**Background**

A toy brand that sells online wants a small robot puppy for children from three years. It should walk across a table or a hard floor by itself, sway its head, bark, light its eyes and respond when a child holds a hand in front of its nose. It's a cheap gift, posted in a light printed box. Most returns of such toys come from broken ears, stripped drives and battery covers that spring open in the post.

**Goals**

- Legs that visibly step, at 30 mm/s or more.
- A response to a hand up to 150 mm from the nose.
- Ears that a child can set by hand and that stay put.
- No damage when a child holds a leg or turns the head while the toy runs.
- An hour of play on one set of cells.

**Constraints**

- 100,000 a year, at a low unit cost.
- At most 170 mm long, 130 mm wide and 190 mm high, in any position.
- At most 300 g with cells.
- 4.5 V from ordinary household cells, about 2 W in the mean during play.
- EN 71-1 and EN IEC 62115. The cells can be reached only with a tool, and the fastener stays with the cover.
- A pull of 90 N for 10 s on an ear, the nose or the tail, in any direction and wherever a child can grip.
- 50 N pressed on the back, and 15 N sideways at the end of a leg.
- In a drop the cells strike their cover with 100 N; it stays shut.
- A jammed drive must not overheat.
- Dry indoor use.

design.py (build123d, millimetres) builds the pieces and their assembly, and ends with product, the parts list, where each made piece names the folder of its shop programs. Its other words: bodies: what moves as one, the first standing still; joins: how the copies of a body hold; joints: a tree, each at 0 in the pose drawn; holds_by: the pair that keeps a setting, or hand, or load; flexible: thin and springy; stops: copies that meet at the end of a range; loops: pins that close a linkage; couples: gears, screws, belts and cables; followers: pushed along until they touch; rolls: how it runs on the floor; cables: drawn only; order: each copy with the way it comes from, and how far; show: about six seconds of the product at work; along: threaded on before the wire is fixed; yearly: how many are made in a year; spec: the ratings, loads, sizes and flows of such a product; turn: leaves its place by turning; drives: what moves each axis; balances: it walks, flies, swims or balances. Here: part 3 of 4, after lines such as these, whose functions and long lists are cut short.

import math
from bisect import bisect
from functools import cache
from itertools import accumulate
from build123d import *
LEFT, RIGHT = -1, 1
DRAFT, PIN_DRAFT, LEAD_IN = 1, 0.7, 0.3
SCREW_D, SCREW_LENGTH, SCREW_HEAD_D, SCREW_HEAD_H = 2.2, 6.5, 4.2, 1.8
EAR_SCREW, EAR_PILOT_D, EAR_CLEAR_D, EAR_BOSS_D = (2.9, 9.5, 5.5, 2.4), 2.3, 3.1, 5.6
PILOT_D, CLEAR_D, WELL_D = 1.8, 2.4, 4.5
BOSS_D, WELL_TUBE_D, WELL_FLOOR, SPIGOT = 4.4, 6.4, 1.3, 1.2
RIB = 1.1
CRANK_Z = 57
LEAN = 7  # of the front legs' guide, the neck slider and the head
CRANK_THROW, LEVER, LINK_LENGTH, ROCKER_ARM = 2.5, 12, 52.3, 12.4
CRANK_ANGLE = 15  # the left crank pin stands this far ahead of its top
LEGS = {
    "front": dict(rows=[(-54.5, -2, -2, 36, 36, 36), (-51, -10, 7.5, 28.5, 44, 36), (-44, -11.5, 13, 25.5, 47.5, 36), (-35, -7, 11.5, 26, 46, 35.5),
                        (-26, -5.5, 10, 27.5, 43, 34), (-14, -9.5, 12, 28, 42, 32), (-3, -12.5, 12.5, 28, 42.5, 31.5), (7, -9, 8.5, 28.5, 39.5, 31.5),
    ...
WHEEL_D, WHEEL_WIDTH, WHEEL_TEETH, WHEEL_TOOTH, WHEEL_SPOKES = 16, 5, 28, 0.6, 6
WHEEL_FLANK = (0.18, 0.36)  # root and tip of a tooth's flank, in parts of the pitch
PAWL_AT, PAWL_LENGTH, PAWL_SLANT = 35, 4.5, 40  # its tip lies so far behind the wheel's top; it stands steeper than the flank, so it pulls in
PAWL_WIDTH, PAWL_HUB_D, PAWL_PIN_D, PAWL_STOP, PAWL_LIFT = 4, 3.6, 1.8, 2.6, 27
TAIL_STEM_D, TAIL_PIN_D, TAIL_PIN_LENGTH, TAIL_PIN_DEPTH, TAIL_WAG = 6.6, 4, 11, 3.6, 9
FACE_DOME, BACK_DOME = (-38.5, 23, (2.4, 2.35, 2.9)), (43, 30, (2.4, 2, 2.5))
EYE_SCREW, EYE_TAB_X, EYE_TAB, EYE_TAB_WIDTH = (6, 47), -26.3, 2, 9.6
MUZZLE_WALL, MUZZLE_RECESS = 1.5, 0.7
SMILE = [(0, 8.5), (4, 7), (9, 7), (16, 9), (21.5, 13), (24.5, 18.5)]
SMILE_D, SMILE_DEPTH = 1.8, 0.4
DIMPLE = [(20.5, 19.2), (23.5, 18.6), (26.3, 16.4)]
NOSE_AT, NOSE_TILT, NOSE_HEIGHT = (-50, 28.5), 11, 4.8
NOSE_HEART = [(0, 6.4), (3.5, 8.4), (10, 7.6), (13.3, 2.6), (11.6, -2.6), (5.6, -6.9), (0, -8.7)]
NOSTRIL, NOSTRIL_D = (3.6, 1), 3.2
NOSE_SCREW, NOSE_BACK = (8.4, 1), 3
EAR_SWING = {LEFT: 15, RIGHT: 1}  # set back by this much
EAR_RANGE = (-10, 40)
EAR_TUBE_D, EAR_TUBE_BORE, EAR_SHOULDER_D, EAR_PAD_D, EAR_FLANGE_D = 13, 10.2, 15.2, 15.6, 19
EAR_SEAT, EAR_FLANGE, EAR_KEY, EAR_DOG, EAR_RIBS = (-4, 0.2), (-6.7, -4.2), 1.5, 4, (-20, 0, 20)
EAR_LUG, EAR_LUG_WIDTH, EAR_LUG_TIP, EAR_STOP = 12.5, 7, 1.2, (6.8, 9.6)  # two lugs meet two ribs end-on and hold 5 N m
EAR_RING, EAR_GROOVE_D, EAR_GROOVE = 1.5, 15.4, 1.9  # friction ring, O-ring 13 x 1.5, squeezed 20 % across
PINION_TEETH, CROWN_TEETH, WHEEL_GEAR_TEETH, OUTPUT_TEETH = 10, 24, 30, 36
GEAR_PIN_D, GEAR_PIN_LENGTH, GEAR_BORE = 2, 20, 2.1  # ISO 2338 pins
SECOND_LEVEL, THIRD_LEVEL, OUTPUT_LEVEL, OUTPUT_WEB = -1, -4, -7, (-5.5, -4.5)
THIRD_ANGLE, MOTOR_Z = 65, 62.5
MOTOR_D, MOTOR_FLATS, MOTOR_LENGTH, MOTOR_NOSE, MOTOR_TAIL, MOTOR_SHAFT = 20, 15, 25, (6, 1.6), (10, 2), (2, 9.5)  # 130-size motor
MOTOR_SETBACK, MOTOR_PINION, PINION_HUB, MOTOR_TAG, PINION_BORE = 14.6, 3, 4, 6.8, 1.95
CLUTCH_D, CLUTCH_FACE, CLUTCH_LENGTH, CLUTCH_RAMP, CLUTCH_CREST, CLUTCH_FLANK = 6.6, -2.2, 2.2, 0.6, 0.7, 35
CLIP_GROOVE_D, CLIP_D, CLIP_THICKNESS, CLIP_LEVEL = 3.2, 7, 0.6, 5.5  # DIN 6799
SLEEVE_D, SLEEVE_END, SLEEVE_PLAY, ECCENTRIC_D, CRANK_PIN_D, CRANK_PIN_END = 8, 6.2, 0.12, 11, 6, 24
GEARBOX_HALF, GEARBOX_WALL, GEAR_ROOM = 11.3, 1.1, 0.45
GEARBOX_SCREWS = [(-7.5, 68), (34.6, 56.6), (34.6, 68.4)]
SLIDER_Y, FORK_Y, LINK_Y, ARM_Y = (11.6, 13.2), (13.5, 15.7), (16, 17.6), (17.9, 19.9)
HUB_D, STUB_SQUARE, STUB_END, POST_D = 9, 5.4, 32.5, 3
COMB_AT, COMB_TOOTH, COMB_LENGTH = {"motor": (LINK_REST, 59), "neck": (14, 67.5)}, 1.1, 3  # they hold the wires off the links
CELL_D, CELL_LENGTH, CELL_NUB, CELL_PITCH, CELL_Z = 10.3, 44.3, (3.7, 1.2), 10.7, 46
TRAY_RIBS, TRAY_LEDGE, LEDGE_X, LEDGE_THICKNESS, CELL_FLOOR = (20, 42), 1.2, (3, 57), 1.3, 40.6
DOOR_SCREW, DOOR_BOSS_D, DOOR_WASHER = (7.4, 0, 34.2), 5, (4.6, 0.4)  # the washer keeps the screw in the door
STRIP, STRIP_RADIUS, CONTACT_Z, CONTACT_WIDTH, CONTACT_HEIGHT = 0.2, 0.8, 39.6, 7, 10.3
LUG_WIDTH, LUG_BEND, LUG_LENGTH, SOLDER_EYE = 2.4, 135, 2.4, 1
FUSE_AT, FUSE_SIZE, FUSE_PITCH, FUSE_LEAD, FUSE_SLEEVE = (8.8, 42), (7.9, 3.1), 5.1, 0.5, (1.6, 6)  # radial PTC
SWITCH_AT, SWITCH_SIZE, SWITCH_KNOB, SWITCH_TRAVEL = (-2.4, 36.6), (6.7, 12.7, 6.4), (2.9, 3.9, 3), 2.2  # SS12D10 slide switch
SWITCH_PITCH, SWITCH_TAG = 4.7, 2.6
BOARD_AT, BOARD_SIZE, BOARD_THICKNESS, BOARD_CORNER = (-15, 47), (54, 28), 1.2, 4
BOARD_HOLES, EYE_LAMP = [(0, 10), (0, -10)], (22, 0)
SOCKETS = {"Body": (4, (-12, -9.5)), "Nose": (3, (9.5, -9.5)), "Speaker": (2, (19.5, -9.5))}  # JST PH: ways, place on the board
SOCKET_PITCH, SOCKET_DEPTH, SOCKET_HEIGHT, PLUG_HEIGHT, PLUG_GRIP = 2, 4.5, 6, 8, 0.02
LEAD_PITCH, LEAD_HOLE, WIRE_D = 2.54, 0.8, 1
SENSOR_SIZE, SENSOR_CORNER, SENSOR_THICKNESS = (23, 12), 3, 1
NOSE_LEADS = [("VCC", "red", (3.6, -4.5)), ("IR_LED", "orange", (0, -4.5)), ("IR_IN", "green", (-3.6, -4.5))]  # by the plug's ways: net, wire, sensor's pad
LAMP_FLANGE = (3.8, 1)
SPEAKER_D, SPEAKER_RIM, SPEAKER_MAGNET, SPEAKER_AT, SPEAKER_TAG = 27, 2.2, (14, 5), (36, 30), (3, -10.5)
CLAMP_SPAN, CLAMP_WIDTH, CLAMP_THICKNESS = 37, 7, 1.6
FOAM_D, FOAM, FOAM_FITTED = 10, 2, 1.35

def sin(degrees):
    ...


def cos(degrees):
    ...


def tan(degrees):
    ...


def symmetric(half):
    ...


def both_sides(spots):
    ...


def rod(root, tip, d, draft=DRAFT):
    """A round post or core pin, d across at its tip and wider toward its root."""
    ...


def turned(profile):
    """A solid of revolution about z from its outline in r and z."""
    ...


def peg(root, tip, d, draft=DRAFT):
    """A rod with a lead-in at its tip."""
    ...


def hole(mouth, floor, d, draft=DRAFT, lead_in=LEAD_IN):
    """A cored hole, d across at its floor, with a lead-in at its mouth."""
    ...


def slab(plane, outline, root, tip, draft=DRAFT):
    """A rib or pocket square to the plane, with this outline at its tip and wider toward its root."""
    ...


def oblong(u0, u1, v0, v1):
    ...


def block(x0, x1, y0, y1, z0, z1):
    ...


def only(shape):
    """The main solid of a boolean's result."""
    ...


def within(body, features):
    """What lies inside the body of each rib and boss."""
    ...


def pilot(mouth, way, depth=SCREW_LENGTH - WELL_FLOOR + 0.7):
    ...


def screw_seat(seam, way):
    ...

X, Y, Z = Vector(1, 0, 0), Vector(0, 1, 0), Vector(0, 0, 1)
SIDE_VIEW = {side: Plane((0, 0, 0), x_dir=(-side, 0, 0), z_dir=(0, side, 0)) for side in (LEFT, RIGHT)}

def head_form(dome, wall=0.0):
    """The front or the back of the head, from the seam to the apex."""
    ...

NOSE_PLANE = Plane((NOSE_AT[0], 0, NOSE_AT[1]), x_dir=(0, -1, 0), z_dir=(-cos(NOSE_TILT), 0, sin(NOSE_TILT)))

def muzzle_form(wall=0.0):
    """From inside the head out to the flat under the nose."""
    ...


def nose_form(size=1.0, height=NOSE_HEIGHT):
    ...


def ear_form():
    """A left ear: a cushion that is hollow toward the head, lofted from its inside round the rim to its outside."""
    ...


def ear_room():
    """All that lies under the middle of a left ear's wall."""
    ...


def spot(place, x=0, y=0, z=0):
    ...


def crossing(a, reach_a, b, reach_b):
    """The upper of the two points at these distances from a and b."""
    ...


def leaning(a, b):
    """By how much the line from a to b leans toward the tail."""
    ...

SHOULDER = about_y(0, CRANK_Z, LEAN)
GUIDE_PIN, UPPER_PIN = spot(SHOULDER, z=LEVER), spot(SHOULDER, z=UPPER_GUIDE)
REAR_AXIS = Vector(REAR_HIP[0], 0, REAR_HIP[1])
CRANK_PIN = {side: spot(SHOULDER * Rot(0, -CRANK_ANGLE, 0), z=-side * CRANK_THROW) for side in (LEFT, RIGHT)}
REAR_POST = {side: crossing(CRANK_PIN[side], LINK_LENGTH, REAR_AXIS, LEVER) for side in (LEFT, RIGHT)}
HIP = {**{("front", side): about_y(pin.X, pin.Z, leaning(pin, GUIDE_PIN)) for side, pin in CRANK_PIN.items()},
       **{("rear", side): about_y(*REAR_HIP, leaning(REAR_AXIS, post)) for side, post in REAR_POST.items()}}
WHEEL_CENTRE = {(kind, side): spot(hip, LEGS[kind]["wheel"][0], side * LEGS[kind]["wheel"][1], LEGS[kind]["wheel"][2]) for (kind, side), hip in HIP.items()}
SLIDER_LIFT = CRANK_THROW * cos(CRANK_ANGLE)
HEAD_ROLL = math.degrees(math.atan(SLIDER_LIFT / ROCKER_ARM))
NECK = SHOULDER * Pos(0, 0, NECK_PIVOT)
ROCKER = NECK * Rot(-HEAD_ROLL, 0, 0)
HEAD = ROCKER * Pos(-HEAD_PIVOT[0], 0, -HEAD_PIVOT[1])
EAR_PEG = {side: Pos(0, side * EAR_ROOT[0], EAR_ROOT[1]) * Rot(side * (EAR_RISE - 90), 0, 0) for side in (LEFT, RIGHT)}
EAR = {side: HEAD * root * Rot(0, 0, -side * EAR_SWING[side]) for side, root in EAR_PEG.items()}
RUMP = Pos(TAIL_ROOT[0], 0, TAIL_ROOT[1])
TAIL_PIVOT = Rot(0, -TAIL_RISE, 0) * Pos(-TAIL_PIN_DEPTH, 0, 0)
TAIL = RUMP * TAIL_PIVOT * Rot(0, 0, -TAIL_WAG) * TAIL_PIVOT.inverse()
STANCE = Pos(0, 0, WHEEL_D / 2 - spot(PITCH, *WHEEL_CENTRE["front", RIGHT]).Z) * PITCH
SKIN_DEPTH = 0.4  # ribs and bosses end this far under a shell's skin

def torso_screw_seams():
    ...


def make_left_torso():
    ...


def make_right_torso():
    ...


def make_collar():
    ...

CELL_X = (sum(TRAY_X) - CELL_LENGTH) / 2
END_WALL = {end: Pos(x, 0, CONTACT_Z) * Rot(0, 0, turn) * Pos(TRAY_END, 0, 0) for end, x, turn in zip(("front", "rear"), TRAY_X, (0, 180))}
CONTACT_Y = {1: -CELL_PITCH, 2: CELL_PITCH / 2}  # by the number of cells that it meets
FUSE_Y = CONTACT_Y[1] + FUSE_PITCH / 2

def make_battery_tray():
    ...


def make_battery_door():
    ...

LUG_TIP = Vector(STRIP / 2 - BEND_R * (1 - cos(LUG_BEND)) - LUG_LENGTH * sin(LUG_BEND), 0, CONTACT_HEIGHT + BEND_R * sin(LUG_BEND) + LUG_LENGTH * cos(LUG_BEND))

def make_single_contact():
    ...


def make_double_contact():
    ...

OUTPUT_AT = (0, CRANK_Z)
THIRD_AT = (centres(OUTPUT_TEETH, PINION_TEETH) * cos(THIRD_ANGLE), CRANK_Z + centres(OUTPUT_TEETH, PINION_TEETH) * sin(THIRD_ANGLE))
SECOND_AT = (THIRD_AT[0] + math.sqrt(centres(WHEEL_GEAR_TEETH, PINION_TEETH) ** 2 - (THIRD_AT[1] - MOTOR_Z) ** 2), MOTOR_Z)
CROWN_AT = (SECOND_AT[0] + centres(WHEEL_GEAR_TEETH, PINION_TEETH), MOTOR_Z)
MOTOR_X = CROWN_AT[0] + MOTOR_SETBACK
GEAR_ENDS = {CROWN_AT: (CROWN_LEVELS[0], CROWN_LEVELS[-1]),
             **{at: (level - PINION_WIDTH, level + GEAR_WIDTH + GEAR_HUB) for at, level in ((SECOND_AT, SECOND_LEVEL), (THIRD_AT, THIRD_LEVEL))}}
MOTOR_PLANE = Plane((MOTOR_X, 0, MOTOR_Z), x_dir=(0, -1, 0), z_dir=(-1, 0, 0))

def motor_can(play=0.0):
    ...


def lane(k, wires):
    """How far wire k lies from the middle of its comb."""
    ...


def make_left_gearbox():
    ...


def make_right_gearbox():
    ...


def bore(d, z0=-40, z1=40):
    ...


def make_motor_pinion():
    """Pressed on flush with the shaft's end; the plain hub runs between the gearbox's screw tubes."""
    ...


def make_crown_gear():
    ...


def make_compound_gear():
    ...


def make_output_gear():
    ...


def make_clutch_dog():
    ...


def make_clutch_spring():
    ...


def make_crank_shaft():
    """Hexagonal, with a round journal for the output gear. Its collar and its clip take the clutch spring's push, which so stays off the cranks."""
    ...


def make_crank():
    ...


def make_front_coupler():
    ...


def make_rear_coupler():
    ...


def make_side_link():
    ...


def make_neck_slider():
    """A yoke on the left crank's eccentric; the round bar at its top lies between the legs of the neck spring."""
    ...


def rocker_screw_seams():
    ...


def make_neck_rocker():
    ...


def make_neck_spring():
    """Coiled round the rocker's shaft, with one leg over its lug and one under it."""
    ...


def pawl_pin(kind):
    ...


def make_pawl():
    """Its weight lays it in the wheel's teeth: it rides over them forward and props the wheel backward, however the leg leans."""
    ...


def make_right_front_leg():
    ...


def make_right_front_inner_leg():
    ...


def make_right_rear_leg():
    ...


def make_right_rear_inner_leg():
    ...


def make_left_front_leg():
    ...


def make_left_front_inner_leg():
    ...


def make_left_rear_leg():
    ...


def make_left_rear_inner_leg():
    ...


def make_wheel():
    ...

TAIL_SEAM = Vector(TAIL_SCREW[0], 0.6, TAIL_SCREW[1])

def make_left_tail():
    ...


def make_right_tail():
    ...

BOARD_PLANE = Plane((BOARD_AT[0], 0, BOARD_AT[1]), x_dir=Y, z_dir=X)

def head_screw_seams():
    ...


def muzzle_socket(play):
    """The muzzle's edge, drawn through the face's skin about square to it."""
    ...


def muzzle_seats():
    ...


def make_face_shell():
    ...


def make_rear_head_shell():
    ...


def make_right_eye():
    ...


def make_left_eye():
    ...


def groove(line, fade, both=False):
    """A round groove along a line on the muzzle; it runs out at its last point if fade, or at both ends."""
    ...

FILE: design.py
def make_muzzle():
    reach, width = NOSE_SCREW[0] + BOSS_D / 2 + 0.3, LAMP_FLANGE[0] + 2.8
    bosses = [seat - X * WELL_FLOOR for seat in muzzle_seats()]
    with BuildPart() as muzzle:
        add(muzzle_form())
        add(muzzle_socket(-0.05), mode=Mode.INTERSECT)
        add(head_form(FACE_DOME, MUZZLE_RECESS), mode=Mode.SUBTRACT)
        add(muzzle_form(MUZZLE_WALL), mode=Mode.SUBTRACT)
        for side in (LEFT, RIGHT):
            add(groove([(side * y - side * 0.3 * (y == 0), z) for y, z in SMILE], True), mode=Mode.SUBTRACT)
            add(groove([(side * y, z) for y, z in DIMPLE], True, both=True), mode=Mode.SUBTRACT)
        add(groove([(0, SMILE[0][1] - 0.3), (0, 13), (0, NOSE_AT[1] + NOSE_HEART[-1][1] - 1.2)], False), mode=Mode.SUBTRACT)
        add(within(muzzle_form(SKIN_DEPTH + SMILE_DEPTH), [rod(mouth - X * 14, mouth, BOSS_D) for mouth in bosses]))
        # ribs that the sensor board lies on, and the window for the nose
        with BuildSketch(NOSE_PLANE.offset(-NOSE_BACK)):
            with Locations(*((0, NOSTRIL[1] + 0.4 + way * (width / 2 + 0.9)) for way in (-1, 1))):
                Rectangle(12, RIB)
        extrude(amount=NOSE_BACK - 0.8, dir=-X)
        with BuildSketch(NOSE_PLANE.offset(1)):
            with Locations((0, NOSTRIL[1] - 1.8 * tan(NOSE_TILT))):
                SlotOverall(2 * reach, width)
        extrude(amount=NOSE_BACK + 1, dir=X, mode=Mode.SUBTRACT)
        add([pilot(mouth, -X) for mouth in bosses], mode=Mode.SUBTRACT)
    return only(muzzle.part)


def make_nose():
    with BuildPart() as nose:
        add(nose_form())
        add(nose_form(0.85, NOSE_HEIGHT - 1.2).moved(Pos(0, 0, -0.2)), mode=Mode.SUBTRACT)
        # a socket for the emitter and one for the receiver, which close on the board over their flanges, and the screw bosses
        posts = [rod((x, y, NOSE_HEIGHT), (x, y, -NOSE_BACK), d) for at, d in ((NOSTRIL, LAMP_FLANGE[0] + 2.1), (NOSE_SCREW, BOSS_D)) for x, y in both_sides([at])]
        cover = nose_form(0.93, NOSE_HEIGHT - 0.5).fuse(block(-20, 20, -20, 20, -5, 0.01))
        add(within(cover, posts))
        holes = [rod((x, y, -NOSE_BACK), (x, y, NOSE_HEIGHT + 0.2), NOSTRIL_D - 0.1) for x, y in both_sides([NOSTRIL])]
        holes += [rod((x, y, -NOSE_BACK - 0.1), (x, y, LAMP_FLANGE[1] + 0.1 - NOSE_BACK), LAMP_FLANGE[0] + 0.2) for x, y in both_sides([NOSTRIL])]
        add([*holes, *(pilot(Vector(x, y, -NOSE_BACK), Z, 6) for x, y in both_sides([NOSE_SCREW]))], mode=Mode.SUBTRACT)
    return only(nose.part)


def ear_keys(root, tip, play=0.0):
    """The cross of ribs in an ear's tube, which the hub's dogs stand between."""
    reach, half = EAR_TUBE_BORE / 2 + 0.5, (EAR_KEY + play) / 2
    return [slab(Plane.XY, oblong(-u, u, -v, v), root, tip, PIN_DRAFT) for u, v in ((reach, half), (half, reach))]

@cache
def make_left_ear():
    end, shoulder = EAR_FLANGE[1], EAR_SEAT[1]
    with BuildPart() as ear:
        add(ear_form())
        # the tube that turns in the head's seam, its shoulder, and ribs that carry the root into the flap
        ribs = [slab(Plane.XY, oblong(-RIB / 2, RIB / 2, -30, -EAR_TUBE_D / 2), 9, shoulder + 0.1).moved(Rot(0, 0, angle + 3)) for angle in EAR_RIBS]
        tube = peg(Z * shoulder, Z * end, EAR_TUBE_D - 0.1).fuse(rod(Z * 9, Z * shoulder, EAR_SHOULDER_D), *ribs)
        tube = tube.cut(rod(Z * (end - 0.1), Z * 9, EAR_TUBE_BORE - 0.3, PIN_DRAFT))
        keys = [key.moved(Rot(0, 0, -sum(EAR_RANGE) / 2)) for key in ear_keys(9, end + 0.1)]
        root = tube.fuse(rod(Z * 9, Z * end, EAR_BOSS_D, PIN_DRAFT), *keys).cut(hole(Z * end, Z * (end + 8.2), EAR_PILOT_D - 0.2, PIN_DRAFT)).clean()
        add(within(ear_room(), [root]))
    return only(ear.part)


def make_right_ear():
    return make_left_ear().mirror(Plane.XZ)


def make_ear_hub():
    """Screwed to the ear's tube before the head is closed: the head's wall then lies between its flange and the ear's shoulder."""
    bottom, top = EAR_FLANGE
    with BuildPart() as hub:
        # the lugs slope away under the head's wall
        with BuildSketch(Plane.YZ):
            Polygon(*symmetric([(0, top), (EAR_FLANGE_D / 2 - 0.8, top), (EAR_LUG, bottom + EAR_LUG_TIP), (EAR_LUG, bottom), (0, bottom)])[::-1], align=None)
        extrude(amount=EAR_LUG_WIDTH / 2, both=True)
        add(bore(EAR_FLANGE_D, bottom, top))
        dogs = peg(Z * top, Z * (top + EAR_DOG), EAR_TUBE_BORE - 0.25, PIN_DRAFT)
        add(dogs.cut(rod(Z * (top + EAR_DOG + 0.1), Z * top, EAR_BOSS_D + 0.15), *ear_keys(top + EAR_DOG + 0.1, top, 0.1)))
        add(bore(EAR_CLEAR_D), mode=Mode.SUBTRACT)
    return hub.part


def make_speaker_clamp():
    with BuildPart() as clamp:
        with BuildSketch():
            SlotCenterToCenter(CLAMP_SPAN, CLAMP_WIDTH)
            Circle(SPEAKER_MAGNET[0] / 2 + 1.7)
            with Locations((-CLAMP_SPAN / 2, 0), (CLAMP_SPAN / 2, 0)):
                Circle(CLEAR_D / 2, mode=Mode.SUBTRACT)
        extrude(amount=CLAMP_THICKNESS)
        # a cup for the foam pad and the speaker's magnet
        with BuildSketch():
            Circle(SPEAKER_MAGNET[0] / 2 + 1.2)
            Circle(SPEAKER_MAGNET[0] / 2 + 0.1, mode=Mode.SUBTRACT)
        extrude(amount=-FOAM_FITTED - 1.2, taper=DRAFT)
    return clamp.part


# ---------------------------------------------------------------- boards

def lamp_leads(at):
    return [(at[0], at[1] + way * LEAD_PITCH / 2) for way in (1, -1)]


def socket_pins(ways, at=(0, 0)):
    return [(at[0] + SOCKET_PITCH * (k - (ways - 1) / 2), at[1]) for k in range(ways)]


def bare_board(size, corner, thickness, screws, leads):
    with BuildPart() as board:
        with BuildSketch():
            RectangleRounded(*size, corner)
            for holes, d in ((screws, CLEAR_D), (leads, LEAD_HOLE)):
                with Locations(*holes):
                    Circle(d / 2, mode=Mode.SUBTRACT)
        extrude(amount=thickness)
    return board.part


def make_main_board():
    leads = [lead for at in both_sides([EYE_LAMP]) for lead in lamp_leads(at)] + [pin for socket in SOCKETS.values() for pin in socket_pins(*socket)]
    return bare_board(BOARD_SIZE, BOARD_CORNER, BOARD_THICKNESS, BOARD_HOLES, leads)


def make_sensor_board():
    leads = [lead for at in both_sides([NOSTRIL]) for lead in lamp_leads(at)]
    return bare_board(SENSOR_SIZE, SENSOR_CORNER, SENSOR_THICKNESS, both_sides([NOSE_SCREW]), leads + [pad for *_, pad in NOSE_LEADS])


# ---------------------------------------------------------------- bought parts

def tapping_screw(d, length, head_d, head_h):
    r, head = d / 2, head_d / 2
    with BuildPart() as screw:
        add(turned([(0.1 * d, -length), (r, 0.8 * d - length), (r, 0), (head, 0), (head, 0.58 * head_h), (head * 2 / 3, head_h)]))
        with BuildSketch(Plane.XY.offset(head_h)):
            Rectangle(d, 0.5)
            Rectangle(0.5, d)
        extrude(amount=-1, mode=Mode.SUBTRACT)
    return screw.part


def make_screw():
    return tapping_screw(SCREW_D, SCREW_LENGTH, SCREW_HEAD_D, SCREW_HEAD_H)


def make_ear_screw():
    return tapping_screw(*EAR_SCREW)


def make_clutch_clip():
    with BuildPart() as clip:
        with BuildSketch():
            Circle(CLIP_D / 2)
            Circle(CLIP_GROOVE_D / 2, mode=Mode.SUBTRACT)
            Rectangle(CLIP_D, 0.85 * CLIP_GROOVE_D, align=(Align.MIN, Align.CENTER), mode=Mode.SUBTRACT)
        extrude(amount=CLIP_THICKNESS)
    return clip.part


def make_door_washer():
    with BuildPart() as washer:
        with BuildSketch():
            Circle(DOOR_WASHER[0] / 2)
            Circle(SCREW_D / 2 - 0.02, mode=Mode.SUBTRACT)  # it grips between the thread's turns
        extrude(amount=DOOR_WASHER[1])
    return washer.part


def make_gear_pin():
    with BuildPart() as pin:
        Cylinder(GEAR_PIN_D / 2, GEAR_PIN_LENGTH, align=(Align.CENTER, Align.CENTER, Align.MIN))
        chamfer(pin.edges().filter_by(GeomType.CIRCLE), 0.2)
    return pin.part


def make_cell():
    r, shoulder = CELL_D / 2, CELL_LENGTH - CELL_NUB[1]
    return turned([(r - 0.4, 0), (r, 0.5), (r, shoulder - 0.5), (r - 0.4, shoulder), (CELL_NUB[0] / 2, shoulder), (CELL_NUB[0] / 2, CELL_LENGTH)])


FUSE_TIP = Vector(0, FUSE_PITCH / 2 + 5.5, FUSE_SIZE[0] / 2 + 0.7)


def make_fuse():
    """A radial resettable fuse; one lead lies under the positive contact's lug, the other is bent aside for the wire."""
    d, thick = FUSE_SIZE
    way, out = Vector(sin(LUG_BEND), 0, -cos(LUG_BEND)), Vector(cos(LUG_BEND), 0, sin(LUG_BEND))
    lug = spot(END_WALL["front"], *LUG_TIP) - out * ((STRIP + FUSE_LEAD) / 2) - Vector(FUSE_AT[0], FUSE_PITCH / 2, FUSE_AT[1])
    leads = [[Y * -FUSE_PITCH / 2, lug - way * (lug.X / way.X), lug + way * 1.2], [Y * FUSE_PITCH / 2, Vector(0, FUSE_PITCH / 2, FUSE_TIP.Z), FUSE_TIP]]
    with BuildPart() as fuse:
        Cylinder(d / 2, thick, rotation=(0, 90, 0))
        fillet(fuse.edges().filter_by(GeomType.CIRCLE), 1.2)
        for bent in leads:
            with BuildLine() as path:
                FilletPolyline(*bent, radius=0.8)
            with BuildSketch(Plane(bent[0], z_dir=Z)):
                Circle(FUSE_LEAD / 2)
            sweep(path=path.line)
    return fuse.part


def make_fuse_sleeve():
    """Heat-shrunk over the joint of the fuse's lead and its wire."""
    d, length = FUSE_SLEEVE
    with BuildPart() as sleeve:
        add(turned([(FUSE_LEAD / 2 + 0.3, -length / 2), (d / 2, -1.2), (d / 2, length / 2)]))
        add([bore(FUSE_LEAD - 0.02, z1=0), bore(WIRE_D, 0)], mode=Mode.SUBTRACT)
    return sleeve.part


def make_motor():
    with BuildPart() as motor:
        add([motor_can(), bore(MOTOR_NOSE[0], 0, MOTOR_NOSE[1]), bore(MOTOR_TAIL[0], -MOTOR_LENGTH - MOTOR_TAIL[1], -MOTOR_LENGTH)])
        with Locations(*((side * MOTOR_TAG, 0, -MOTOR_LENGTH) for side in (LEFT, RIGHT))):
            Box(0.3, 2, 2 * MOTOR_TAIL[1])
        add(bore(MOTOR_SHAFT[0] + 0.04, -MOTOR_LENGTH), mode=Mode.SUBTRACT)
    return motor.part


def make_motor_shaft():
    return bore(MOTOR_SHAFT[0], -MOTOR_LENGTH, MOTOR_SHAFT[1])


def make_switch():
    with BuildPart() as switch:
        Box(*SWITCH_SIZE, align=(Align.CENTER, Align.CENTER, Align.MIN))
        with Locations(*((0, k * SWITCH_PITCH, SWITCH_SIZE[2]) for k in (-1, 0, 1))):
            Box(1.2, 0.5, 2 * SWITCH_TAG)
        Box(SWITCH_KNOB[0] + 0.1, SWITCH_KNOB[1] + SWITCH_TRAVEL, 2, mode=Mode.SUBTRACT)
    return switch.part


def make_switch_knob():
    wide, long, high = SWITCH_KNOB
    return block(-wide / 2, wide / 2, -long / 2, long / 2, -high, 1)


def make_lamp():
    """A 3 mm LED or phototransistor with clipped leads."""
    with BuildPart() as lamp:
        add(turned([(LAMP_FLANGE[0] / 2, 0), (LAMP_FLANGE[0] / 2, LAMP_FLANGE[1]), (1.5, LAMP_FLANGE[1]), (1.5, 3.7)]))
        with Locations((0, 0, 3.7)):
            Sphere(1.5, arc_size1=0, align=(Align.CENTER, Align.CENTER, Align.MIN))
        with Locations(*lamp_leads((0, 0))):
            Box(0.5, 0.5, 2.2, align=(Align.CENTER, Align.CENTER, Align.MAX))
    return lamp.part


def make_speaker():
    r, magnet = SPEAKER_D / 2, SPEAKER_MAGNET[0] / 2
    with BuildPart() as speaker:
        add(turned([(magnet, 0.8), (r - 1.5, 0.4), (r - 1.5, 0), (r, 0), (r, SPEAKER_RIM), (magnet, SPEAKER_RIM + 0.8), (magnet, SPEAKER_MAGNET[1])]))
        with Locations(*((u, v, SPEAKER_RIM) for u, v in both_sides([SPEAKER_TAG]))):
            Box(2, 2, 2)
    return speaker.part


def make_speaker_pad():
    return bore(FOAM_D, -FOAM, 0)


def plug(ways, grip=PLUG_GRIP):
    """A JST PH housing with its key."""
    half = SOCKET_PITCH * (ways - 1) / 2 + 1.35 + grip
    with BuildPart() as housing:
        add([block(-half, half, -1.6 - grip, 1.6 + grip, 1.2, PLUG_HEIGHT), block(-0.5, 0.5, 1.6, SOCKET_DEPTH / 2, 2.7, PLUG_HEIGHT)])
    return housing.part


def socket(ways):
    """A JST PH header, top entry."""
    with BuildPart() as header:
        Box(SOCKET_PITCH * (ways - 1) + 3.9, SOCKET_DEPTH, SOCKET_HEIGHT, align=(Align.CENTER, Align.CENTER, Align.MIN))
        add(plug(ways, 0), mode=Mode.SUBTRACT)
        with Locations(*socket_pins(ways)):
            Box(0.5, 0.5, 2.4, align=(Align.CENTER, Align.CENTER, Align.MAX))
    return header.part


def make_body_socket():
    return socket(SOCKETS["Body"][0])


def make_nose_socket():
    return socket(SOCKETS["Nose"][0])


def make_speaker_socket():
    return socket(SOCKETS["Speaker"][0])


def make_body_plug():
    return plug(SOCKETS["Body"][0])


def make_nose_plug():
    return plug(SOCKETS["Nose"][0])


def make_speaker_plug():
    return plug(SOCKETS["Speaker"][0])


def make_friction_ring():
    with BuildPart() as ring:
        Torus((EAR_TUBE_D + EAR_RING) / 2, EAR_RING / 2)
    return ring.part


# ---------------------------------------------------------------- where the pieces stand

SIDES = {LEFT: "left", RIGHT: "right"}
FOUR_LEGS = [(kind, side) for kind in LEGS for side in SIDES]


def aimed(seat, way):
    """The place of a screw that bears on seat and points along way."""
    return Plane(Vector(seat), z_dir=-Vector(way)).location


def on_axle(at, angle=0.0, level=0.0):
    return Plane.XZ.location * Pos(*at, level) * Rot(0, 0, angle)


def meshed(at, angle, teeth, mate_at):
    """The angle of the pinion that meshes with a gear."""
    line = math.degrees(math.atan2(mate_at[1] - at[1], mate_at[0] - at[0]))
    return line + 180 + (180 - (angle - line) * teeth) / PINION_TEETH


THIRD_TURN = meshed(OUTPUT_AT, CRANK_ANGLE - LEAN, OUTPUT_TEETH, THIRD_AT)
SECOND_TURN = meshed(THIRD_AT, THIRD_TURN, WHEEL_GEAR_TEETH, SECOND_AT)
CROWN_TURN = meshed(SECOND_AT, SECOND_TURN, WHEEL_GEAR_TEETH, CROWN_AT)
CRANK = on_axle(OUTPUT_AT, CRANK_ANGLE - LEAN)
MOTOR = MOTOR_PLANE.location
ROTOR = MOTOR * Rot(0, 0, CROWN_TURN * CROWN_TEETH / PINION_TEETH)
LINK = {side: on_axle((pin.X, pin.Z), 90 - leaning(pin, REAR_POST[side]), -side * LINK_Y[0]) * Rot(180 * (side == RIGHT), 0, 0)
        for side, pin in CRANK_PIN.items()}
SLIDER = SHOULDER * Pos(0, 0, SLIDER_LIFT) * Plane.XZ.location
SWITCH = Pos(SWITCH_AT[0], 0, SWITCH_AT[1])
CELLS = [Plane((CELL_X + CELL_LENGTH * abs(k), k * CELL_PITCH, CELL_Z), z_dir=-X if k else X).location for k in (-1, 0, 1)]
NOSE = HEAD * NOSE_PLANE.location
SENSOR = NOSE * Pos(0, 0, -NOSE_BACK - SENSOR_THICKNESS)
BOARD = HEAD * BOARD_PLANE.location
SOCKET = {name: BOARD * Pos(*at, BOARD_THICKNESS) for name, (_, at) in SOCKETS.items()}
SPEAKER = HEAD * Plane((SPEAKER_AT[0], 0, SPEAKER_AT[1]), x_dir=-Y, z_dir=-X).location
CLAMP = SPEAKER * Pos(0, 0, SPEAKER_MAGNET[1] + FOAM_FITTED)
FUSE = Pos(FUSE_AT[0], FUSE_Y, FUSE_AT[1])
EAR_HUB = {side: EAR[side] * Rot(0, 0, side * sum(EAR_RANGE) / 2) for side in SIDES}
WHEEL_TURN = 90 - PAWL_AT - 360 / WHEEL_TEETH * WHEEL_FLANK[0]  # a flank stands against the pawl


def in_paw(kind, side, x, y, z):
    """A place in a leg, with its z along the axle."""
    return HIP[kind, side] * Pos(x, side * y, z) * Rot(90, 0, 0)


def paw_screw(kind, side):
    seat = screw_seat(Vector(LEGS[kind]["screw"]), Y)
    return HIP[kind, side] * aimed((seat.X, side * seat.Y, seat.Z), Y * side)


if __name__ == "__main__":
    screw, gear_pin, cell, lamp, ring = make_screw(), make_gear_pin(), make_cell(), make_lamp(), make_friction_ring()
    compound_gear, crank, wheel, pawl = make_compound_gear(), make_crank(), make_wheel(), make_pawl()
    ear_hub, ear_screw = make_ear_hub(), make_ear_screw()
    front_coupler, rear_coupler, side_link = make_front_coupler(), make_rear_coupler(), make_side_link()
    single_contact, double_contact = make_single_contact(), make_double_contact()
    assembly = Compound(children=[
        STANCE * make_left_torso(),  # Left torso-1
        STANCE * make_right_torso(),  # Right torso-1
        *[STANCE * aimed(screw_seat(seam, -Y), -Y) * screw for seam in torso_screw_seams()],  # Torso screw
        STANCE * make_collar(),  # Collar-1
        STANCE * make_battery_tray(),  # Battery tray-1
        *[STANCE * place * Pos(0, CONTACT_Y[1], 0) * single_contact for place in END_WALL.values()],  # Single contact
        *[STANCE * place * Pos(0, CONTACT_Y[2], 0) * double_contact for place in END_WALL.values()],  # Double contact
        STANCE * FUSE * make_fuse(),  # Fuse-1
        STANCE * FUSE * Pos(FUSE_TIP) * Rot(-90, 0, 0) * make_fuse_sleeve(),  # Fuse sleeve-1
        *[STANCE * place * cell for place in CELLS],  # Cell
        STANCE * make_battery_door(),  # Battery door-1
        STANCE * aimed(DOOR_SCREW, Z) * screw,  # Door screw-1
        STANCE * Pos(DOOR_SCREW) * Pos(0, 0, WELL_FLOOR) * make_door_washer(),  # Door washer-1
        STANCE * SWITCH * make_switch(),  # Switch-1
        STANCE * SWITCH * Pos(0, SWITCH_TRAVEL / 2, 0) * make_switch_knob(),  # Switch knob-1
        STANCE * make_left_gearbox(),  # Left gearbox-1
        STANCE * make_right_gearbox(),  # Right gearbox-1
        *[STANCE * aimed(screw_seat(Vector(x, 0, z), -Y), -Y) * screw for x, z in GEARBOX_SCREWS],  # Gearbox screw
        *[STANCE * on_axle(at, level=-GEAR_PIN_LENGTH / 2) * gear_pin for at in GEAR_ENDS],  # Gear pin
        STANCE * MOTOR * make_motor(),  # Motor-1
        STANCE * ROTOR * make_motor_shaft(),  # Motor shaft-1
        STANCE * ROTOR * Pos(0, 0, MOTOR_SHAFT[1] - MOTOR_PINION) * make_motor_pinion(),  # Motor pinion-1
        STANCE * on_axle(CROWN_AT, CROWN_TURN) * make_crown_gear(),  # Crown gear-1
        STANCE * on_axle(SECOND_AT, SECOND_TURN, SECOND_LEVEL) * compound_gear,  # Compound gear-1
        STANCE * on_axle(THIRD_AT, THIRD_TURN, THIRD_LEVEL) * compound_gear,  # Compound gear-2
        STANCE * CRANK * make_output_gear(),  # Output gear-1
        STANCE * CRANK * make_clutch_dog(),  # Clutch dog-1
        STANCE * CRANK * Pos(0, 0, CLUTCH_FACE + CLUTCH_LENGTH) * make_clutch_spring(),  # Clutch spring-1
        STANCE * CRANK * Pos(0, 0, CLIP_LEVEL) * make_clutch_clip(),  # Clutch clip-1
        STANCE * CRANK * make_crank_shaft(),  # Crank shaft-1
        *[STANCE * CRANK * Rot(turn, 0, 0) * crank for turn in (0, 180)],  # Crank
        *[STANCE * HIP["front", side] * SIDE_VIEW[side].location * front_coupler for side in SIDES],  # Front coupler
        *[STANCE * HIP["rear", side] * SIDE_VIEW[side].location * rear_coupler for side in SIDES],  # Rear coupler
        *[STANCE * LINK[side] * side_link for side in SIDES],  # Side link
        STANCE * SLIDER * make_neck_slider(),  # Neck slider-1
        STANCE * ROCKER * make_neck_rocker(),  # Neck rocker-1
        STANCE * ROCKER * make_neck_spring(),  # Neck spring-1
        STANCE * HIP["front", LEFT] * make_left_front_leg(),  # Left front leg-1
        STANCE * HIP["front", LEFT] * make_left_front_inner_leg(),  # Left front inner leg-1
        STANCE * HIP["front", RIGHT] * make_right_front_leg(),  # Right front leg-1
        STANCE * HIP["front", RIGHT] * make_right_front_inner_leg(),  # Right front inner leg-1
        STANCE * HIP["rear", LEFT] * make_left_rear_leg(),  # Left rear leg-1
        STANCE * HIP["rear", LEFT] * make_left_rear_inner_leg(),  # Left rear inner leg-1
        STANCE * HIP["rear", RIGHT] * make_right_rear_leg(),  # Right rear leg-1
        STANCE * HIP["rear", RIGHT] * make_right_rear_inner_leg(),  # Right rear inner leg-1
        *[STANCE * in_paw(kind, side, *LEGS[kind]["wheel"]) * Rot(0, 0, WHEEL_TURN) * wheel for kind, side in FOUR_LEGS],  # Wheel
        *[STANCE * in_paw(kind, side, *pawl_pin(kind)) * pawl for kind, side in FOUR_LEGS],  # Pawl
        *[STANCE * paw_screw(*leg) * screw for leg in FOUR_LEGS],  # Paw screw
        *[STANCE * HIP[kind, side] * aimed(Y * side * (STUB_END + WELL_FLOOR), Y * -side) * screw for kind, side in FOUR_LEGS],  # Hip screw
        STANCE * TAIL * make_left_tail(),  # Left tail-1
        STANCE * TAIL * make_right_tail(),  # Right tail-1
        STANCE * TAIL * aimed(screw_seat(TAIL_SEAM, -Y), -Y) * screw,  # Tail screw-1
        STANCE * HEAD * make_face_shell(),  # Face shell-1
        STANCE * HEAD * make_rear_head_shell(),  # Rear head shell-1
        *[STANCE * HEAD * aimed(screw_seat(seam, -X), -X) * screw for seam in head_screw_seams()],  # Head screw
        *[STANCE * ROCKER * aimed(screw_seat(seam, -X), -X) * screw for seam in rocker_screw_seams()],  # Rocker screw
        STANCE * HEAD * make_left_eye(),  # Left eye-1
        STANCE * HEAD * make_right_eye(),  # Right eye-1
        *[STANCE * HEAD * aimed((EYE_TAB_X + EYE_TAB, y, z), -X) * screw for y, z in both_sides([EYE_SCREW])],  # Eye screw
        STANCE * HEAD * make_muzzle(),  # Muzzle-1
        *[STANCE * HEAD * aimed(seat, -X) * screw for seat in muzzle_seats()],  # Muzzle screw
        STANCE * NOSE * make_nose(),  # Nose-1
        STANCE * SENSOR * make_sensor_board(),  # Sensor board-1
        STANCE * SENSOR * Pos(-NOSTRIL[0], NOSTRIL[1], SENSOR_THICKNESS) * lamp,  # Infrared emitter-1
        STANCE * SENSOR * Pos(*NOSTRIL, SENSOR_THICKNESS) * lamp,  # Infrared receiver-1
        *[STANCE * SENSOR * aimed(at, Z) * screw for at in both_sides([NOSE_SCREW])],  # Nose screw
        STANCE * BOARD * make_main_board(),  # Main board-1
        *[STANCE * BOARD * Pos(*at) * Rot(180, 0, 0) * lamp for at in both_sides([EYE_LAMP])],  # Eye lamp
        STANCE * SOCKET["Body"] * make_body_socket(),  # Body socket-1
        STANCE * SOCKET["Nose"] * make_nose_socket(),  # Nose socket-1
        STANCE * SOCKET["Speaker"] * make_speaker_socket(),  # Speaker socket-1
        STANCE * SOCKET["Body"] * make_body_plug(),  # Body plug-1
        STANCE * SOCKET["Nose"] * make_nose_plug(),  # Nose plug-1
        STANCE * SOCKET["Speaker"] * make_speaker_plug(),  # Speaker plug-1
        *[STANCE * BOARD * aimed((*at, BOARD_THICKNESS), -Z) * screw for at in BOARD_HOLES],  # Board screw
        STANCE * SPEAKER * make_speaker(),  # Speaker-1
        STANCE * CLAMP * make_speaker_pad(),  # Speaker pad-1
        STANCE * CLAMP * make_speaker_clamp(),  # Speaker clamp-1
        *[STANCE * CLAMP * aimed((side * CLAMP_SPAN / 2, 0, CLAMP_THICKNESS), -Z) * screw for side in SIDES],  # Clamp screw
        STANCE * EAR[LEFT] * make_left_ear(),  # Left ear-1
        STANCE * EAR[RIGHT] * make_right_ear(),  # Right ear-1
        *[STANCE * EAR_HUB[side] * ear_hub for side in SIDES],  # Ear hub
        *[STANCE * EAR_HUB[side] * aimed(Z * EAR_FLANGE[0], Z) * ear_screw for side in SIDES],  # Ear screw
        *[STANCE * EAR[side] * Pos(0, 0, EAR_SEAT[0] + EAR_GROOVE / 2) * ring for side in SIDES],  # Friction ring
    ])


# ---------------------------------------------------------------- the product

BLUE, WHITE, BLACK, MILKY, NATURAL = "#3cb4d7 plastic", "#f3f0ec plastic", "#141416 plastic", "#c9cbe0 plastic", "#e8e6dc plastic"
TORSO = Location()
NUMBER = {LEFT: 1, RIGHT: 2}


def point(place, x=0, y=0, z=0):
    return list(spot(STANCE * place, x, y, z))


def heading(place, x=0, y=0, z=0):
    return list(spot(STANCE * place, x, y, z) - spot(STANCE * place))


def copies(name, count):
    return [f"{name}-{k + 1}" for k in range(count)]


def made(material, finish, *names):
    return {name: {"folder": name.lower().replace(" ", "_"), "material": material, "finish": finish} for name in names}


def hinge(name, on, moves, place, axis=(0, -1, 0), **more):
    return {"name": name, "type": "hinge", "on": on, "moves": moves, "at": point(place), "axis": heading(place, *axis), **more}


def put(names, place, way, travel=40):
    return {"put": [names] if isinstance(names, str) else names, "from": heading(place, *way), "travel": travel}


def leg_name(kind, side):
    return f"{SIDES[side]} {kind}"


def leg_pieces(kind, side):
    """Outer shell, wheel, pawl, inner shell, paw screw, hip screw and coupler."""
    name, k = leg_name(kind, side).capitalize(), FOUR_LEGS.index((kind, side)) + 1
    return [f"{name} leg-1", f"Wheel-{k}", f"Pawl-{k}", f"{name} inner leg-1", f"Paw screw-{k}", f"Hip screw-{k}", f"{kind.capitalize()} coupler-{NUMBER[side]}"]


def leg_steps(kind, side):
    outer, wheel, pawl, inner, paw, hip, _ = leg_pieces(kind, side)
    return [{"group": leg_name(kind, side), "steps": [{"put": [outer]}, *(put(name, TORSO, Y * -side, 25) for name in (wheel, pawl, inner, paw))]},
            put("@" + leg_name(kind, side), TORSO, Y * side), put(hip, TORSO, Y * side)]


def ear_steps(side):
    name = f"{SIDES[side]} ear"
    parts = (put(f"{part}-{NUMBER[side]}", EAR[side], -Z, 15) for part in ("Friction ring", "Ear hub", "Ear screw"))
    return {"group": name, "steps": [{"put": [f"{name.capitalize()}-1"]}, *parts]}


def lay_in_ear(side):
    """Swung forward, the flap clears the shell's rim while the hub slides under its seat."""
    clear = -EAR_FLANGE_D / 2 - 0.3
    return {"put": [f"@{SIDES[side]} ear"], "path": [heading(HEAD, clear), heading(HEAD * EAR_PEG[side], clear, 0, 3), heading(HEAD * EAR_PEG[side], -30, 0, 6)],
            "turn": {"at": point(EAR[side]), "axis": heading(EAR[side], z=-side), "angle": EAR_RANGE[0] - EAR_SWING[side]}}


def lead(colour, *route):
    """A wire through spots, each a body, a place and coordinates there."""
    spots = [spot(STANCE * place, *at) for _, place, at in route]
    ways = [(b - a).normalized() for a, b in zip([spots[0], *spots], [*spots[1:], spots[-1]])]
    return {"d": WIRE_D, "finish": f"{colour} plastic", "through": [[stop[0], list(at), list(way)] for stop, at, way in zip(route, spots, ways)]}


def in_torso(*spots):
    return [("torso", TORSO, at) for at in spots]


def in_head(*spots):
    return [("head", HEAD, at) for at in spots]


def into_plug(name, k):
    u, v = socket_pins(SOCKETS[name][0])[k]
    return [("head", SOCKET[name], (u, v, PLUG_HEIGHT + lift)) for lift in (3, 0)]


def up_the_neck(k):
    """Wire k of the four that run beside the gearbox and behind the rocker to the main board."""
    (x, z), place = COMB_AT["neck"], -k % 4
    step = 1.2 * (place - 1.5)
    return [*in_torso(*((x + lane(place, 4), COMB_Y, z + lift) for lift in (-4, 0, 3)), (10.5 + step, 11.6, 77), (7.8, 10.3 - step, 82), (8.5, 9.5 - step, 91)),
            *in_head((13, 6 - step, 18), (13 - step, -2, 28), (5, -10 + 1.2 * (k - 1.5), 36)), *into_plug("Body", k)]


def beside_gearbox(k):
    x, z = COMB_AT["motor"]
    return in_torso(*((x + ahead, COMB_Y, z + lane(3 - k, 3)) for ahead in (16, 0, -10, -19)))


def service_loop(side):
    """A speaker wire's way round the back of the head: 115 mm, so that it is plugged in with the shells 60 mm apart."""
    return in_head(*((x + 0.6 * side, y, z) for x, y, z in ((26, 2 * side - 3, 17.5), (22, -15, 22), (20, -22, 35), (20, -15, 50), (19, 2, 55), (15, 18, 51))),
                   (6, 20 + side, 41))


COMB_Y, SWITCH_TAG_Z, MOTOR_END = GEARBOX_HALF + WIRE_D / 2 + 0.2, SWITCH_AT[1] + SWITCH_SIZE[2] + SWITCH_TAG - 0.6, MOTOR_X + MOTOR_LENGTH + MOTOR_TAIL[1]
SCREWS = ["Torso", "Door", "Gearbox", "Paw", "Hip", "Tail", "Head", "Rocker", "Eye", "Muzzle", "Nose", "Board", "Clamp"]
MOTOR_UNIT, SWITCH_UNIT = "DC motor 130 size with knurled shaft, 4.5 V 0.3 A, 9000 rpm", "slide switch SS12D10, 2 A"
GEAR_RATIO = CROWN_TEETH * WHEEL_GEAR_TEETH ** 2 * OUTPUT_TEETH / PINION_TEETH ** 4
NECK_SWAY = math.degrees(math.atan(CRANK_THROW / ROCKER_ARM))
REAR_SWING = [leaning(REAR_AXIS, crossing(Z * CRANK_Z, LINK_LENGTH + way * CRANK_THROW, REAR_AXIS, LEVER)) for way in (1, -1)]
SLIDER_BAR = NECK * Pos(0, -ROCKER_ARM, SLIDER_LIFT)

product = {
    "name": "Walking robot puppy",
    "yearly": 100000,
    "pieces": {
        **made("ABS", BLUE, "Left torso", "Right torso", "Battery tray", "Face shell", "Rear head shell"),
        **made("acetal (POM)", BLUE, "Wheel", "Battery door"),
        **made("acetal (POM)", WHITE, "Left ear", "Right ear", "Ear hub"),
        **made("ABS", WHITE, "Collar", "Muzzle", "Left tail", "Right tail", "Left gearbox", "Right gearbox", "Speaker clamp"),
        **made("ABS", WHITE, *(f"{leg_name(*leg).capitalize()} {shell}" for leg in FOUR_LEGS for shell in ("leg", "inner leg"))),
        **made("ABS", BLACK, "Nose"),
        **made("ABS", MILKY, "Left eye", "Right eye"),
        **made("acetal (POM)", NATURAL, "Motor pinion", "Crown gear", "Compound gear", "Output gear", "Clutch dog", "Crank", "Front coupler", "Rear coupler",
               "Side link", "Neck slider", "Neck rocker", "Pawl"),
        **made("bolt steel 23MnB4", "steel", "Crank shaft"),
        **made("spring steel", "steel", "Clutch spring"),
        **{name: {**piece, "flexible": True} for name, piece in made("spring steel", "steel", "Neck spring").items()},
        **{name: {**piece, "flexible": True} for name, piece in made("stainless spring steel 301", "nickel", "Single contact", "Double contact").items()},
        **made("FR4", "green", "Main board"),
        **made("FR4", "black", "Sensor board"),
        **{f"{name} screw": {"bought": "TAPPING 2.2x6.5"} for name in SCREWS},
        "Ear screw": {"bought": "TAPPING 2.9x9.5"},
        "Clutch clip": {"bought": "DIN6799 3.2"},
        "Gear pin": {"bought": "ISO2338 2x20"},

        "Cell": {"bought": "CELL AAA", "grams": 11.5},
        "Friction ring": {"bought": "ORING 13x1.5"},
        "Fuse": {"bought": "resettable fuse, radial PTC, holds 0.5 A, trips at 1 A", "material": "epoxy", "finish": "#d8a520 plastic", "grams": 0.3},
        "Fuse sleeve": {"bought": "heat-shrink sleeve 1.6 x 6", "material": "HDPE", "finish": BLACK, "grams": 0.01},
        "Door washer": {"bought": "nylon retaining washer for a 2.2 screw", "material": "PA6", "finish": NATURAL, "grams": 0.01},
        "Speaker pad": {"bought": "self-adhesive foam pad 10 x 2", "material": "foam", "finish": BLACK, "grams": 0.02},
        "Motor": {"bought": MOTOR_UNIT, "material": "steel", "finish": "zinc steel", "grams": 16},
        "Motor shaft": {"bought": MOTOR_UNIT, "material": "steel", "finish": "steel", "grams": 1},
        "Switch": {"bought": SWITCH_UNIT, "material": "steel", "finish": "nickel", "grams": 1.3},
        "Switch knob": {"bought": SWITCH_UNIT, "material": "PA6", "finish": BLACK, "grams": 0.07},
        "Speaker": {"bought": "loudspeaker 27 mm, 8 ohm 0.5 W", "material": "steel", "finish": "zinc steel", "grams": 5},
        "Eye lamp": {"bought": "white LED lamp, 3 mm, 20 mA", "material": "epoxy", "finish": "clear", "grams": 0.1},
        "Infrared emitter": {"bought": "infrared emitter 940 nm, 3 mm, 20 mA", "material": "epoxy", "finish": "#20202c plastic", "grams": 0.1},
        "Infrared receiver": {"bought": "phototransistor SFH309FA with daylight filter, 3 mm", "material": "epoxy", "finish": BLACK, "grams": 0.1},
        **{f"{name} socket": {"bought": f"JST header B{ways}B-PH-K, 2 A", "material": "PA6", "finish": NATURAL, "grams": 0.2} for name, (ways, _) in SOCKETS.items()},
        **{f"{name} plug": {"bought": f"JST plug PHR-{ways}, 2 A", "material": "PA6", "finish": NATURAL, "grams": 0.2} for name, (ways, _) in SOCKETS.items()}},
    "bodies": {
        "torso": ["Left torso-1"],
        "crank": ["Crank shaft-1", "Crank-1", "Crank-2", "Output gear-1", "Clutch dog-1", "Clutch spring-1", "Clutch clip-1"],
        "third gear": ["Compound gear-2"], "second gear": ["Compound gear-1"], "crown gear": ["Crown gear-1"], "rotor": ["Motor shaft-1", "Motor pinion-1"],
        **{f"{leg_name(*leg)} leg": [name for name in leg_pieces(*leg) if not name.startswith(("Wheel", "Pawl"))] for leg in FOUR_LEGS},
        **{f"{leg_name(*leg)} wheel": [leg_pieces(*leg)[1]] for leg in FOUR_LEGS},
        **{f"{leg_name(*leg)} pawl": [leg_pieces(*leg)[2]] for leg in FOUR_LEGS},
        **{f"{name} link": [f"Side link-{NUMBER[side]}"] for side, name in SIDES.items()},
        "slider": ["Neck slider-1"],
        "head": ["Face shell-1", "Rear head shell-1", "Neck rocker-1", "Neck spring-1", "Left eye-1", "Right eye-1", "Muzzle-1", "Nose-1", "Sensor board-1",
                 "Infrared emitter-1", "Infrared receiver-1", "Main board-1", "Speaker-1", "Speaker pad-1", "Speaker clamp-1", *copies("Eye lamp", 2),
                 *copies("Head screw", 4), *copies("Rocker screw", 4),
                 *(f"{name} {half}-1" for name in SOCKETS for half in ("socket", "plug")),
                 *(copy for name in ("Eye", "Muzzle", "Nose", "Board", "Clamp") for copy in copies(f"{name} screw", 2))],
        **{f"{name} ear": [f"{name.capitalize()} ear-1", *(f"{part}-{NUMBER[side]}" for part in ("Ear hub", "Ear screw", "Friction ring"))] for side, name in SIDES.items()},
        "tail": ["Left tail-1", "Right tail-1", "Tail screw-1"],
        "knob": ["Switch knob-1"]},
    "joins": [
        ["Motor pinion-1", "Motor shaft-1", "press"], ["Crank-1", "Crank shaft-1", "press"], ["Crank-2", "Crank shaft-1", "press"],
        *([contact, "Battery tray-1", "press"] for contact in copies("Single contact", 2) + copies("Double contact", 2)),
        ["Fuse-1", "Single contact-1", "solder"], ["Fuse sleeve-1", "Fuse-1", "press"], ["Door washer-1", "Door screw-1", "press"],
        ["Neck spring-1", "Neck rocker-1", "clamp"], ["Speaker pad-1", "Speaker clamp-1", "glue"],
        ["Infrared emitter-1", "Sensor board-1", "solder"], ["Infrared receiver-1", "Sensor board-1", "solder"],
        *([name, "Main board-1", "solder"] for name in copies("Eye lamp", 2) + [f"{name} socket-1" for name in SOCKETS]),
        *([f"{name} plug-1", f"{name} socket-1", "press"] for name in SOCKETS)],
    "joints": [
        hinge("crank", "torso", "crank", SHOULDER),
        *(hinge(name, "torso", name, Pos(x, 0, z)) for name, (x, z) in (("third gear", THIRD_AT), ("second gear", SECOND_AT), ("crown gear", CROWN_AT))),
        hinge("rotor", "torso", "rotor", MOTOR, Z),
        *(hinge(f"{name} front hip", "crank", f"{name} front leg", HIP["front", side] * Pos(Y * side * ARM_Y[1])) for side, name in SIDES.items()),
        *(hinge(f"{name} link", f"{name} front leg", f"{name} link", HIP["front", side] * Pos(Y * side * LINK_Y[0])) for side, name in SIDES.items()),
        *(hinge(f"{name} rear hip", "torso", f"{name} rear leg", HIP["rear", side] * Pos(Y * side * CRANK_PIN_END),
                range=[leaning(REAR_AXIS, REAR_POST[side]) - end for end in REAR_SWING]) for side, name in SIDES.items()),
        *(hinge(f"{leg_name(*leg)} wheel", f"{leg_name(*leg)} leg", f"{leg_name(*leg)} wheel", Pos(WHEEL_CENTRE[leg])) for leg in FOUR_LEGS),
        *(hinge(f"{leg_name(*leg)} pawl", f"{leg_name(*leg)} leg", f"{leg_name(*leg)} pawl", in_paw(*leg, *pawl_pin(leg[0])), Z, range=[-PAWL_LIFT, 0])
          for leg in FOUR_LEGS),
        {"name": "slider", "type": "slide", "on": "torso", "moves": "slider", "at": point(SLIDER, 0, LEVER, SLIDER_Y[0]), "axis": heading(SHOULDER, z=1),
         "range": [-CRANK_THROW - SLIDER_LIFT, CRANK_THROW - SLIDER_LIFT]},
        # forced either way, the neck spring gives and a foot of the rocker lands on the neck's edge at 13 degrees
        hinge("neck", "torso", "head", NECK, X, range=[HEAD_ROLL - NECK_SWAY, HEAD_ROLL + NECK_SWAY]),
        *(hinge(f"{name} ear", "head", f"{name} ear", EAR[side], Z * -side, range=[end - EAR_SWING[side] for end in EAR_RANGE],
                holds_by=[f"Friction ring-{NUMBER[side]}", "Rear head shell-1"]) for side, name in SIDES.items()),
        # the tail has no drive and no friction: it swings loose between its stops
        hinge("tail", "torso", "tail", RUMP * TAIL_PIVOT, Z, range=[0, 2 * TAIL_WAG], holds_by="hand"),
        {"name": "switch", "type": "slide", "on": "torso", "moves": "knob", "at": point(SWITCH), "axis": heading(TORSO, y=1), "range": [-SWITCH_TRAVEL, 0],
         "holds_by": ["Switch knob-1", "Switch-1"]}],
    "stops": [
        *({"joint": f"{name} ear", "at": end - EAR_SWING[side], "between": [f"Ear hub-{NUMBER[side]}", "Rear head shell-1"]}
          for side, name in SIDES.items() for end in EAR_RANGE),
        {"joint": "tail", "at": 0, "between": ["Left tail-1", "Left torso-1"]}, {"joint": "tail", "at": 2 * TAIL_WAG, "between": ["Right tail-1", "Right torso-1"]},
        *({"joint": "switch", "at": end, "between": ["Switch knob-1", "Switch-1"]} for end in (-SWITCH_TRAVEL, 0))],
    "loops": [
        *({"between": [f"{name} front leg", "torso"], "type": "slot", "at": point(Pos(GUIDE_PIN), y=side * FORK_Y[1]), "axis": heading(TORSO, y=1),
           "along": heading(HIP["front", side], z=1)} for side, name in SIDES.items()),
        *({"between": [f"{name} link", f"{name} rear leg"], "at": point(Pos(REAR_POST[side]), y=side * LINK_Y[1]), "axis": heading(TORSO, y=1)}
          for side, name in SIDES.items()),
        {"between": ["slider", "crank"], "type": "slot", "at": point(Pos(CRANK_PIN[LEFT]), y=-sum(SLIDER_Y) / 2),
         "axis": heading(TORSO, y=1), "along": heading(SHOULDER, x=1)},
        {"between": ["head", "slider"], "type": "slot", "at": point(SLIDER_BAR), "axis": heading(NECK, x=1), "along": heading(ROCKER, y=1)}],
    # each wheel turns forward only
    "followers": [{"joint": f"{leg_name(*leg)} pawl", "between": leg_pieces(*leg)[2:0:-1], "toward": 1} for leg in FOUR_LEGS],
    "couples": [
        {"follows": "third gear", "drive": "crank", "ratio": -OUTPUT_TEETH / PINION_TEETH, "between": ["Compound gear-2", "Output gear-1"]},
        {"follows": "second gear", "drive": "third gear", "ratio": -WHEEL_GEAR_TEETH / PINION_TEETH, "between": ["Compound gear-1", "Compound gear-2"]},
        {"follows": "crown gear", "drive": "second gear", "ratio": -WHEEL_GEAR_TEETH / PINION_TEETH, "between": ["Crown gear-1", "Compound gear-1"]},
        {"follows": "rotor", "drive": "crown gear", "ratio": CROWN_TEETH / PINION_TEETH, "between": ["Motor pinion-1", "Crown gear-1"]}],
    # 0.8 mN m at 9000 rpm and 65 % through the gears; walking takes 0.015 N m, and the clutch slips at the peak
    "drives": [{"joint": "crank", "by": ["Motor-1", "Motor shaft-1"],
                "rated": round(0.0008 * GEAR_RATIO * 0.65, 3), "peak": 0.06, "speed": round(9000 * 6 / GEAR_RATIO)}],
    "balances": True,
    # It steps on diagonal pairs of legs, 36 mm a turn, and rocks onto the lifted paw in each step; all four wheels carry it in turn.
    "rolls": {"along": [-1, 0, 0], "wheels": [[f"{leg_name(*leg)} wheel", leg_pieces(*leg)[1]] for leg in FOUR_LEGS[1:]]},
    # One rail: 4.5 V from three AAA cells, 0.45 A in the mean and 1.4 A for a moment, through the resettable fuse on the positive contact,
    # the 2 A slide switch (red and black wires) and the main board's reverse-polarity MOSFET, which guards the sensor board too.
    # Motor: 0.3 A, 1 A as it starts, from a MOSFET with a flyback diode; yellow and white wires, Body plug. Jammed, it trips the fuse,
    # or the controller, which reads its current across 0.22 ohm, switches it off after 2 s above 0.5 A.
    # Speaker: 0.1 A in the mean from the voice chip's bridge output; two blue wires, Speaker plug.
    # Infrared pair: emitter pulsed through a transistor; receiver through a capacitor and an amplifier to the analogue input; three wires, Nose plug.
    # Eye lamps: on the main board, switched by the controller.
    "cables": [
        lead("red", *(("torso", FUSE, FUSE_TIP + Y * ahead) for ahead in (0, FUSE_SLEEVE[1] / 2 + 0.5)),
             *in_torso((6, 6.5, 45.6), (2.8, 3.5, 45.3), (SWITCH_AT[0] + 0.6, 0, SWITCH_TAG_Z))),
        lead("red", *in_torso((SWITCH_AT[0] + 0.6, SWITCH_PITCH, SWITCH_TAG_Z), (2, 9, 45.3), (6.5, 12.4, 47), (9.5, 12.6, 53)), *up_the_neck(0)),
        lead("yellow", *in_torso((MOTOR_END, MOTOR_TAG, MOTOR_Z), (66.8, 9.8, 61.8), (64, 12.3, 61.1)), *beside_gearbox(1), *up_the_neck(1)),
        lead("white", *in_torso((MOTOR_END, -MOTOR_TAG, MOTOR_Z), (68.3, -4, 60.5), (68.8, 4, 58.5), (66, 11.3, 58.8)), *beside_gearbox(2), *up_the_neck(2)),
        lead("black", ("torso", END_WALL["rear"] * Pos(0, CONTACT_Y[1], 0), LUG_TIP), *in_torso((64.6, 11.6, 51.5), (63, 12.3, 55.5)),
             *beside_gearbox(3), *up_the_neck(3)),
        *(lead("blue", ("head", SPEAKER, (-side * SPEAKER_TAG[0], SPEAKER_TAG[1], SPEAKER_RIM + 1)), *service_loop(side), *into_plug("Speaker", k))
          for k, side in enumerate(SIDES)),
        *(lead(colour, ("head", SENSOR, (u, v, 0)), *in_head((-37, -u / 3, 26), (-22, -u / 3, 30), (-12, -u / 3, 31.5), (-4, 2 - u / 3, 34), (0.5, 6 - u / 3, 36.5)),
               *into_plug("Nose", k))
          for k, (_, colour, (u, v)) in enumerate(NOSE_LEADS))],
    "order": [
        {"group": "motor", "steps": [{"put": ["Motor-1", "Motor shaft-1"]}, put("Motor pinion-1", MOTOR, Z, 12)]},
        {"group": "gearbox", "steps": [
            {"put": ["Right gearbox-1"]}, put(copies("Gear pin", 3), TORSO, -Y), put("Crank-2", TORSO, Y),
            *(put(name, TORSO, -Y) for name in ("Crank shaft-1", "Output gear-1", "Compound gear-2", "Clutch dog-1", "Clutch spring-1")),
            put("Clutch clip-1", CRANK, -X, 15),
            *(put(name, TORSO, -Y) for name in ("Compound gear-1", "@motor", "Crown gear-1", "Left gearbox-1")),
            put(copies("Gearbox screw", 3), TORSO, Y), put("Crank-1", TORSO, -Y)]},
        {"group": "fuse", "steps": [{"put": ["Fuse-1"]}, put("Fuse sleeve-1", TORSO, Y, 10)]},
        {"group": "tray", "steps": [{"put": ["Battery tray-1"]}, put("@fuse", TORSO, Z, 20), put(copies("Single contact", 2) + copies("Double contact", 2), TORSO, Z, 15)]},
        {"group": "tail", "steps": [{"put": ["Left tail-1"]}, put("Right tail-1", TAIL, Y, 20), put("Tail screw-1", TAIL, Y, 20)]},
        {"group": "rocker", "steps": [{"put": ["Neck rocker-1"]}, put("Neck spring-1", ROCKER, X, 20)]},
        # each side's levers go onto the gearbox's pins in open view, and its shell over them: first the left, then, turned over, the right
        {"put": ["@gearbox"]},
        *(put(name, TORSO, -Y) for name in ("Neck slider-1", "Front coupler-1", "Side link-1", "Rear coupler-1", "Left torso-1")),
        {"put": ["@tray"], "path": [heading(TORSO, y=TRAY_LEDGE + 0.1), heading(TORSO, y=TRAY_LEDGE + 0.1, z=-25)]},
        put(["Switch-1", "Switch knob-1"], TORSO, Y), put("@rocker", ROCKER, Y), put("@tail", TAIL, Y),
        *(put(name, TORSO, Y) for name in ("Front coupler-2", "Side link-2", "Rear coupler-2", "Right torso-1", copies("Torso screw", 4))),
        put("Collar-1", TORSO, Z, 50),
        *(step for leg in FOUR_LEGS for step in leg_steps(*leg)),
        {"group": "sensor", "steps": [{"put": ["Sensor board-1"]}, put(["Infrared emitter-1", "Infrared receiver-1"], NOSE, Z, 10)]},
        {"group": "muzzle", "steps": [{"put": ["Muzzle-1"]}, put("Nose-1", NOSE, Z, 15), put("@sensor", NOSE, -Z, 25), put(copies("Nose screw", 2), NOSE, -Z, 25)]},
        {"group": "board", "steps": [{"put": ["Main board-1"]}, put(copies("Eye lamp", 2), HEAD, -X, 10), put([f"{name} socket-1" for name in SOCKETS], HEAD, X, 10)]},
        {"group": "face", "steps": [
            {"put": ["Face shell-1"]}, put(["Left eye-1", "Right eye-1"], HEAD, X), put(copies("Eye screw", 2), HEAD, X), put("@muzzle", HEAD, -X),
            put(copies("Muzzle screw", 2), HEAD, X, 50), put("@board", HEAD, X), put(copies("Board screw", 2), HEAD, X), put("Nose plug-1", HEAD, X, 20)]},
        put("@face", HEAD, -X, 50), put(copies("Rocker screw", 4), HEAD, X), put("Body plug-1", HEAD, X, 20),
        *(ear_steps(side) for side in SIDES),
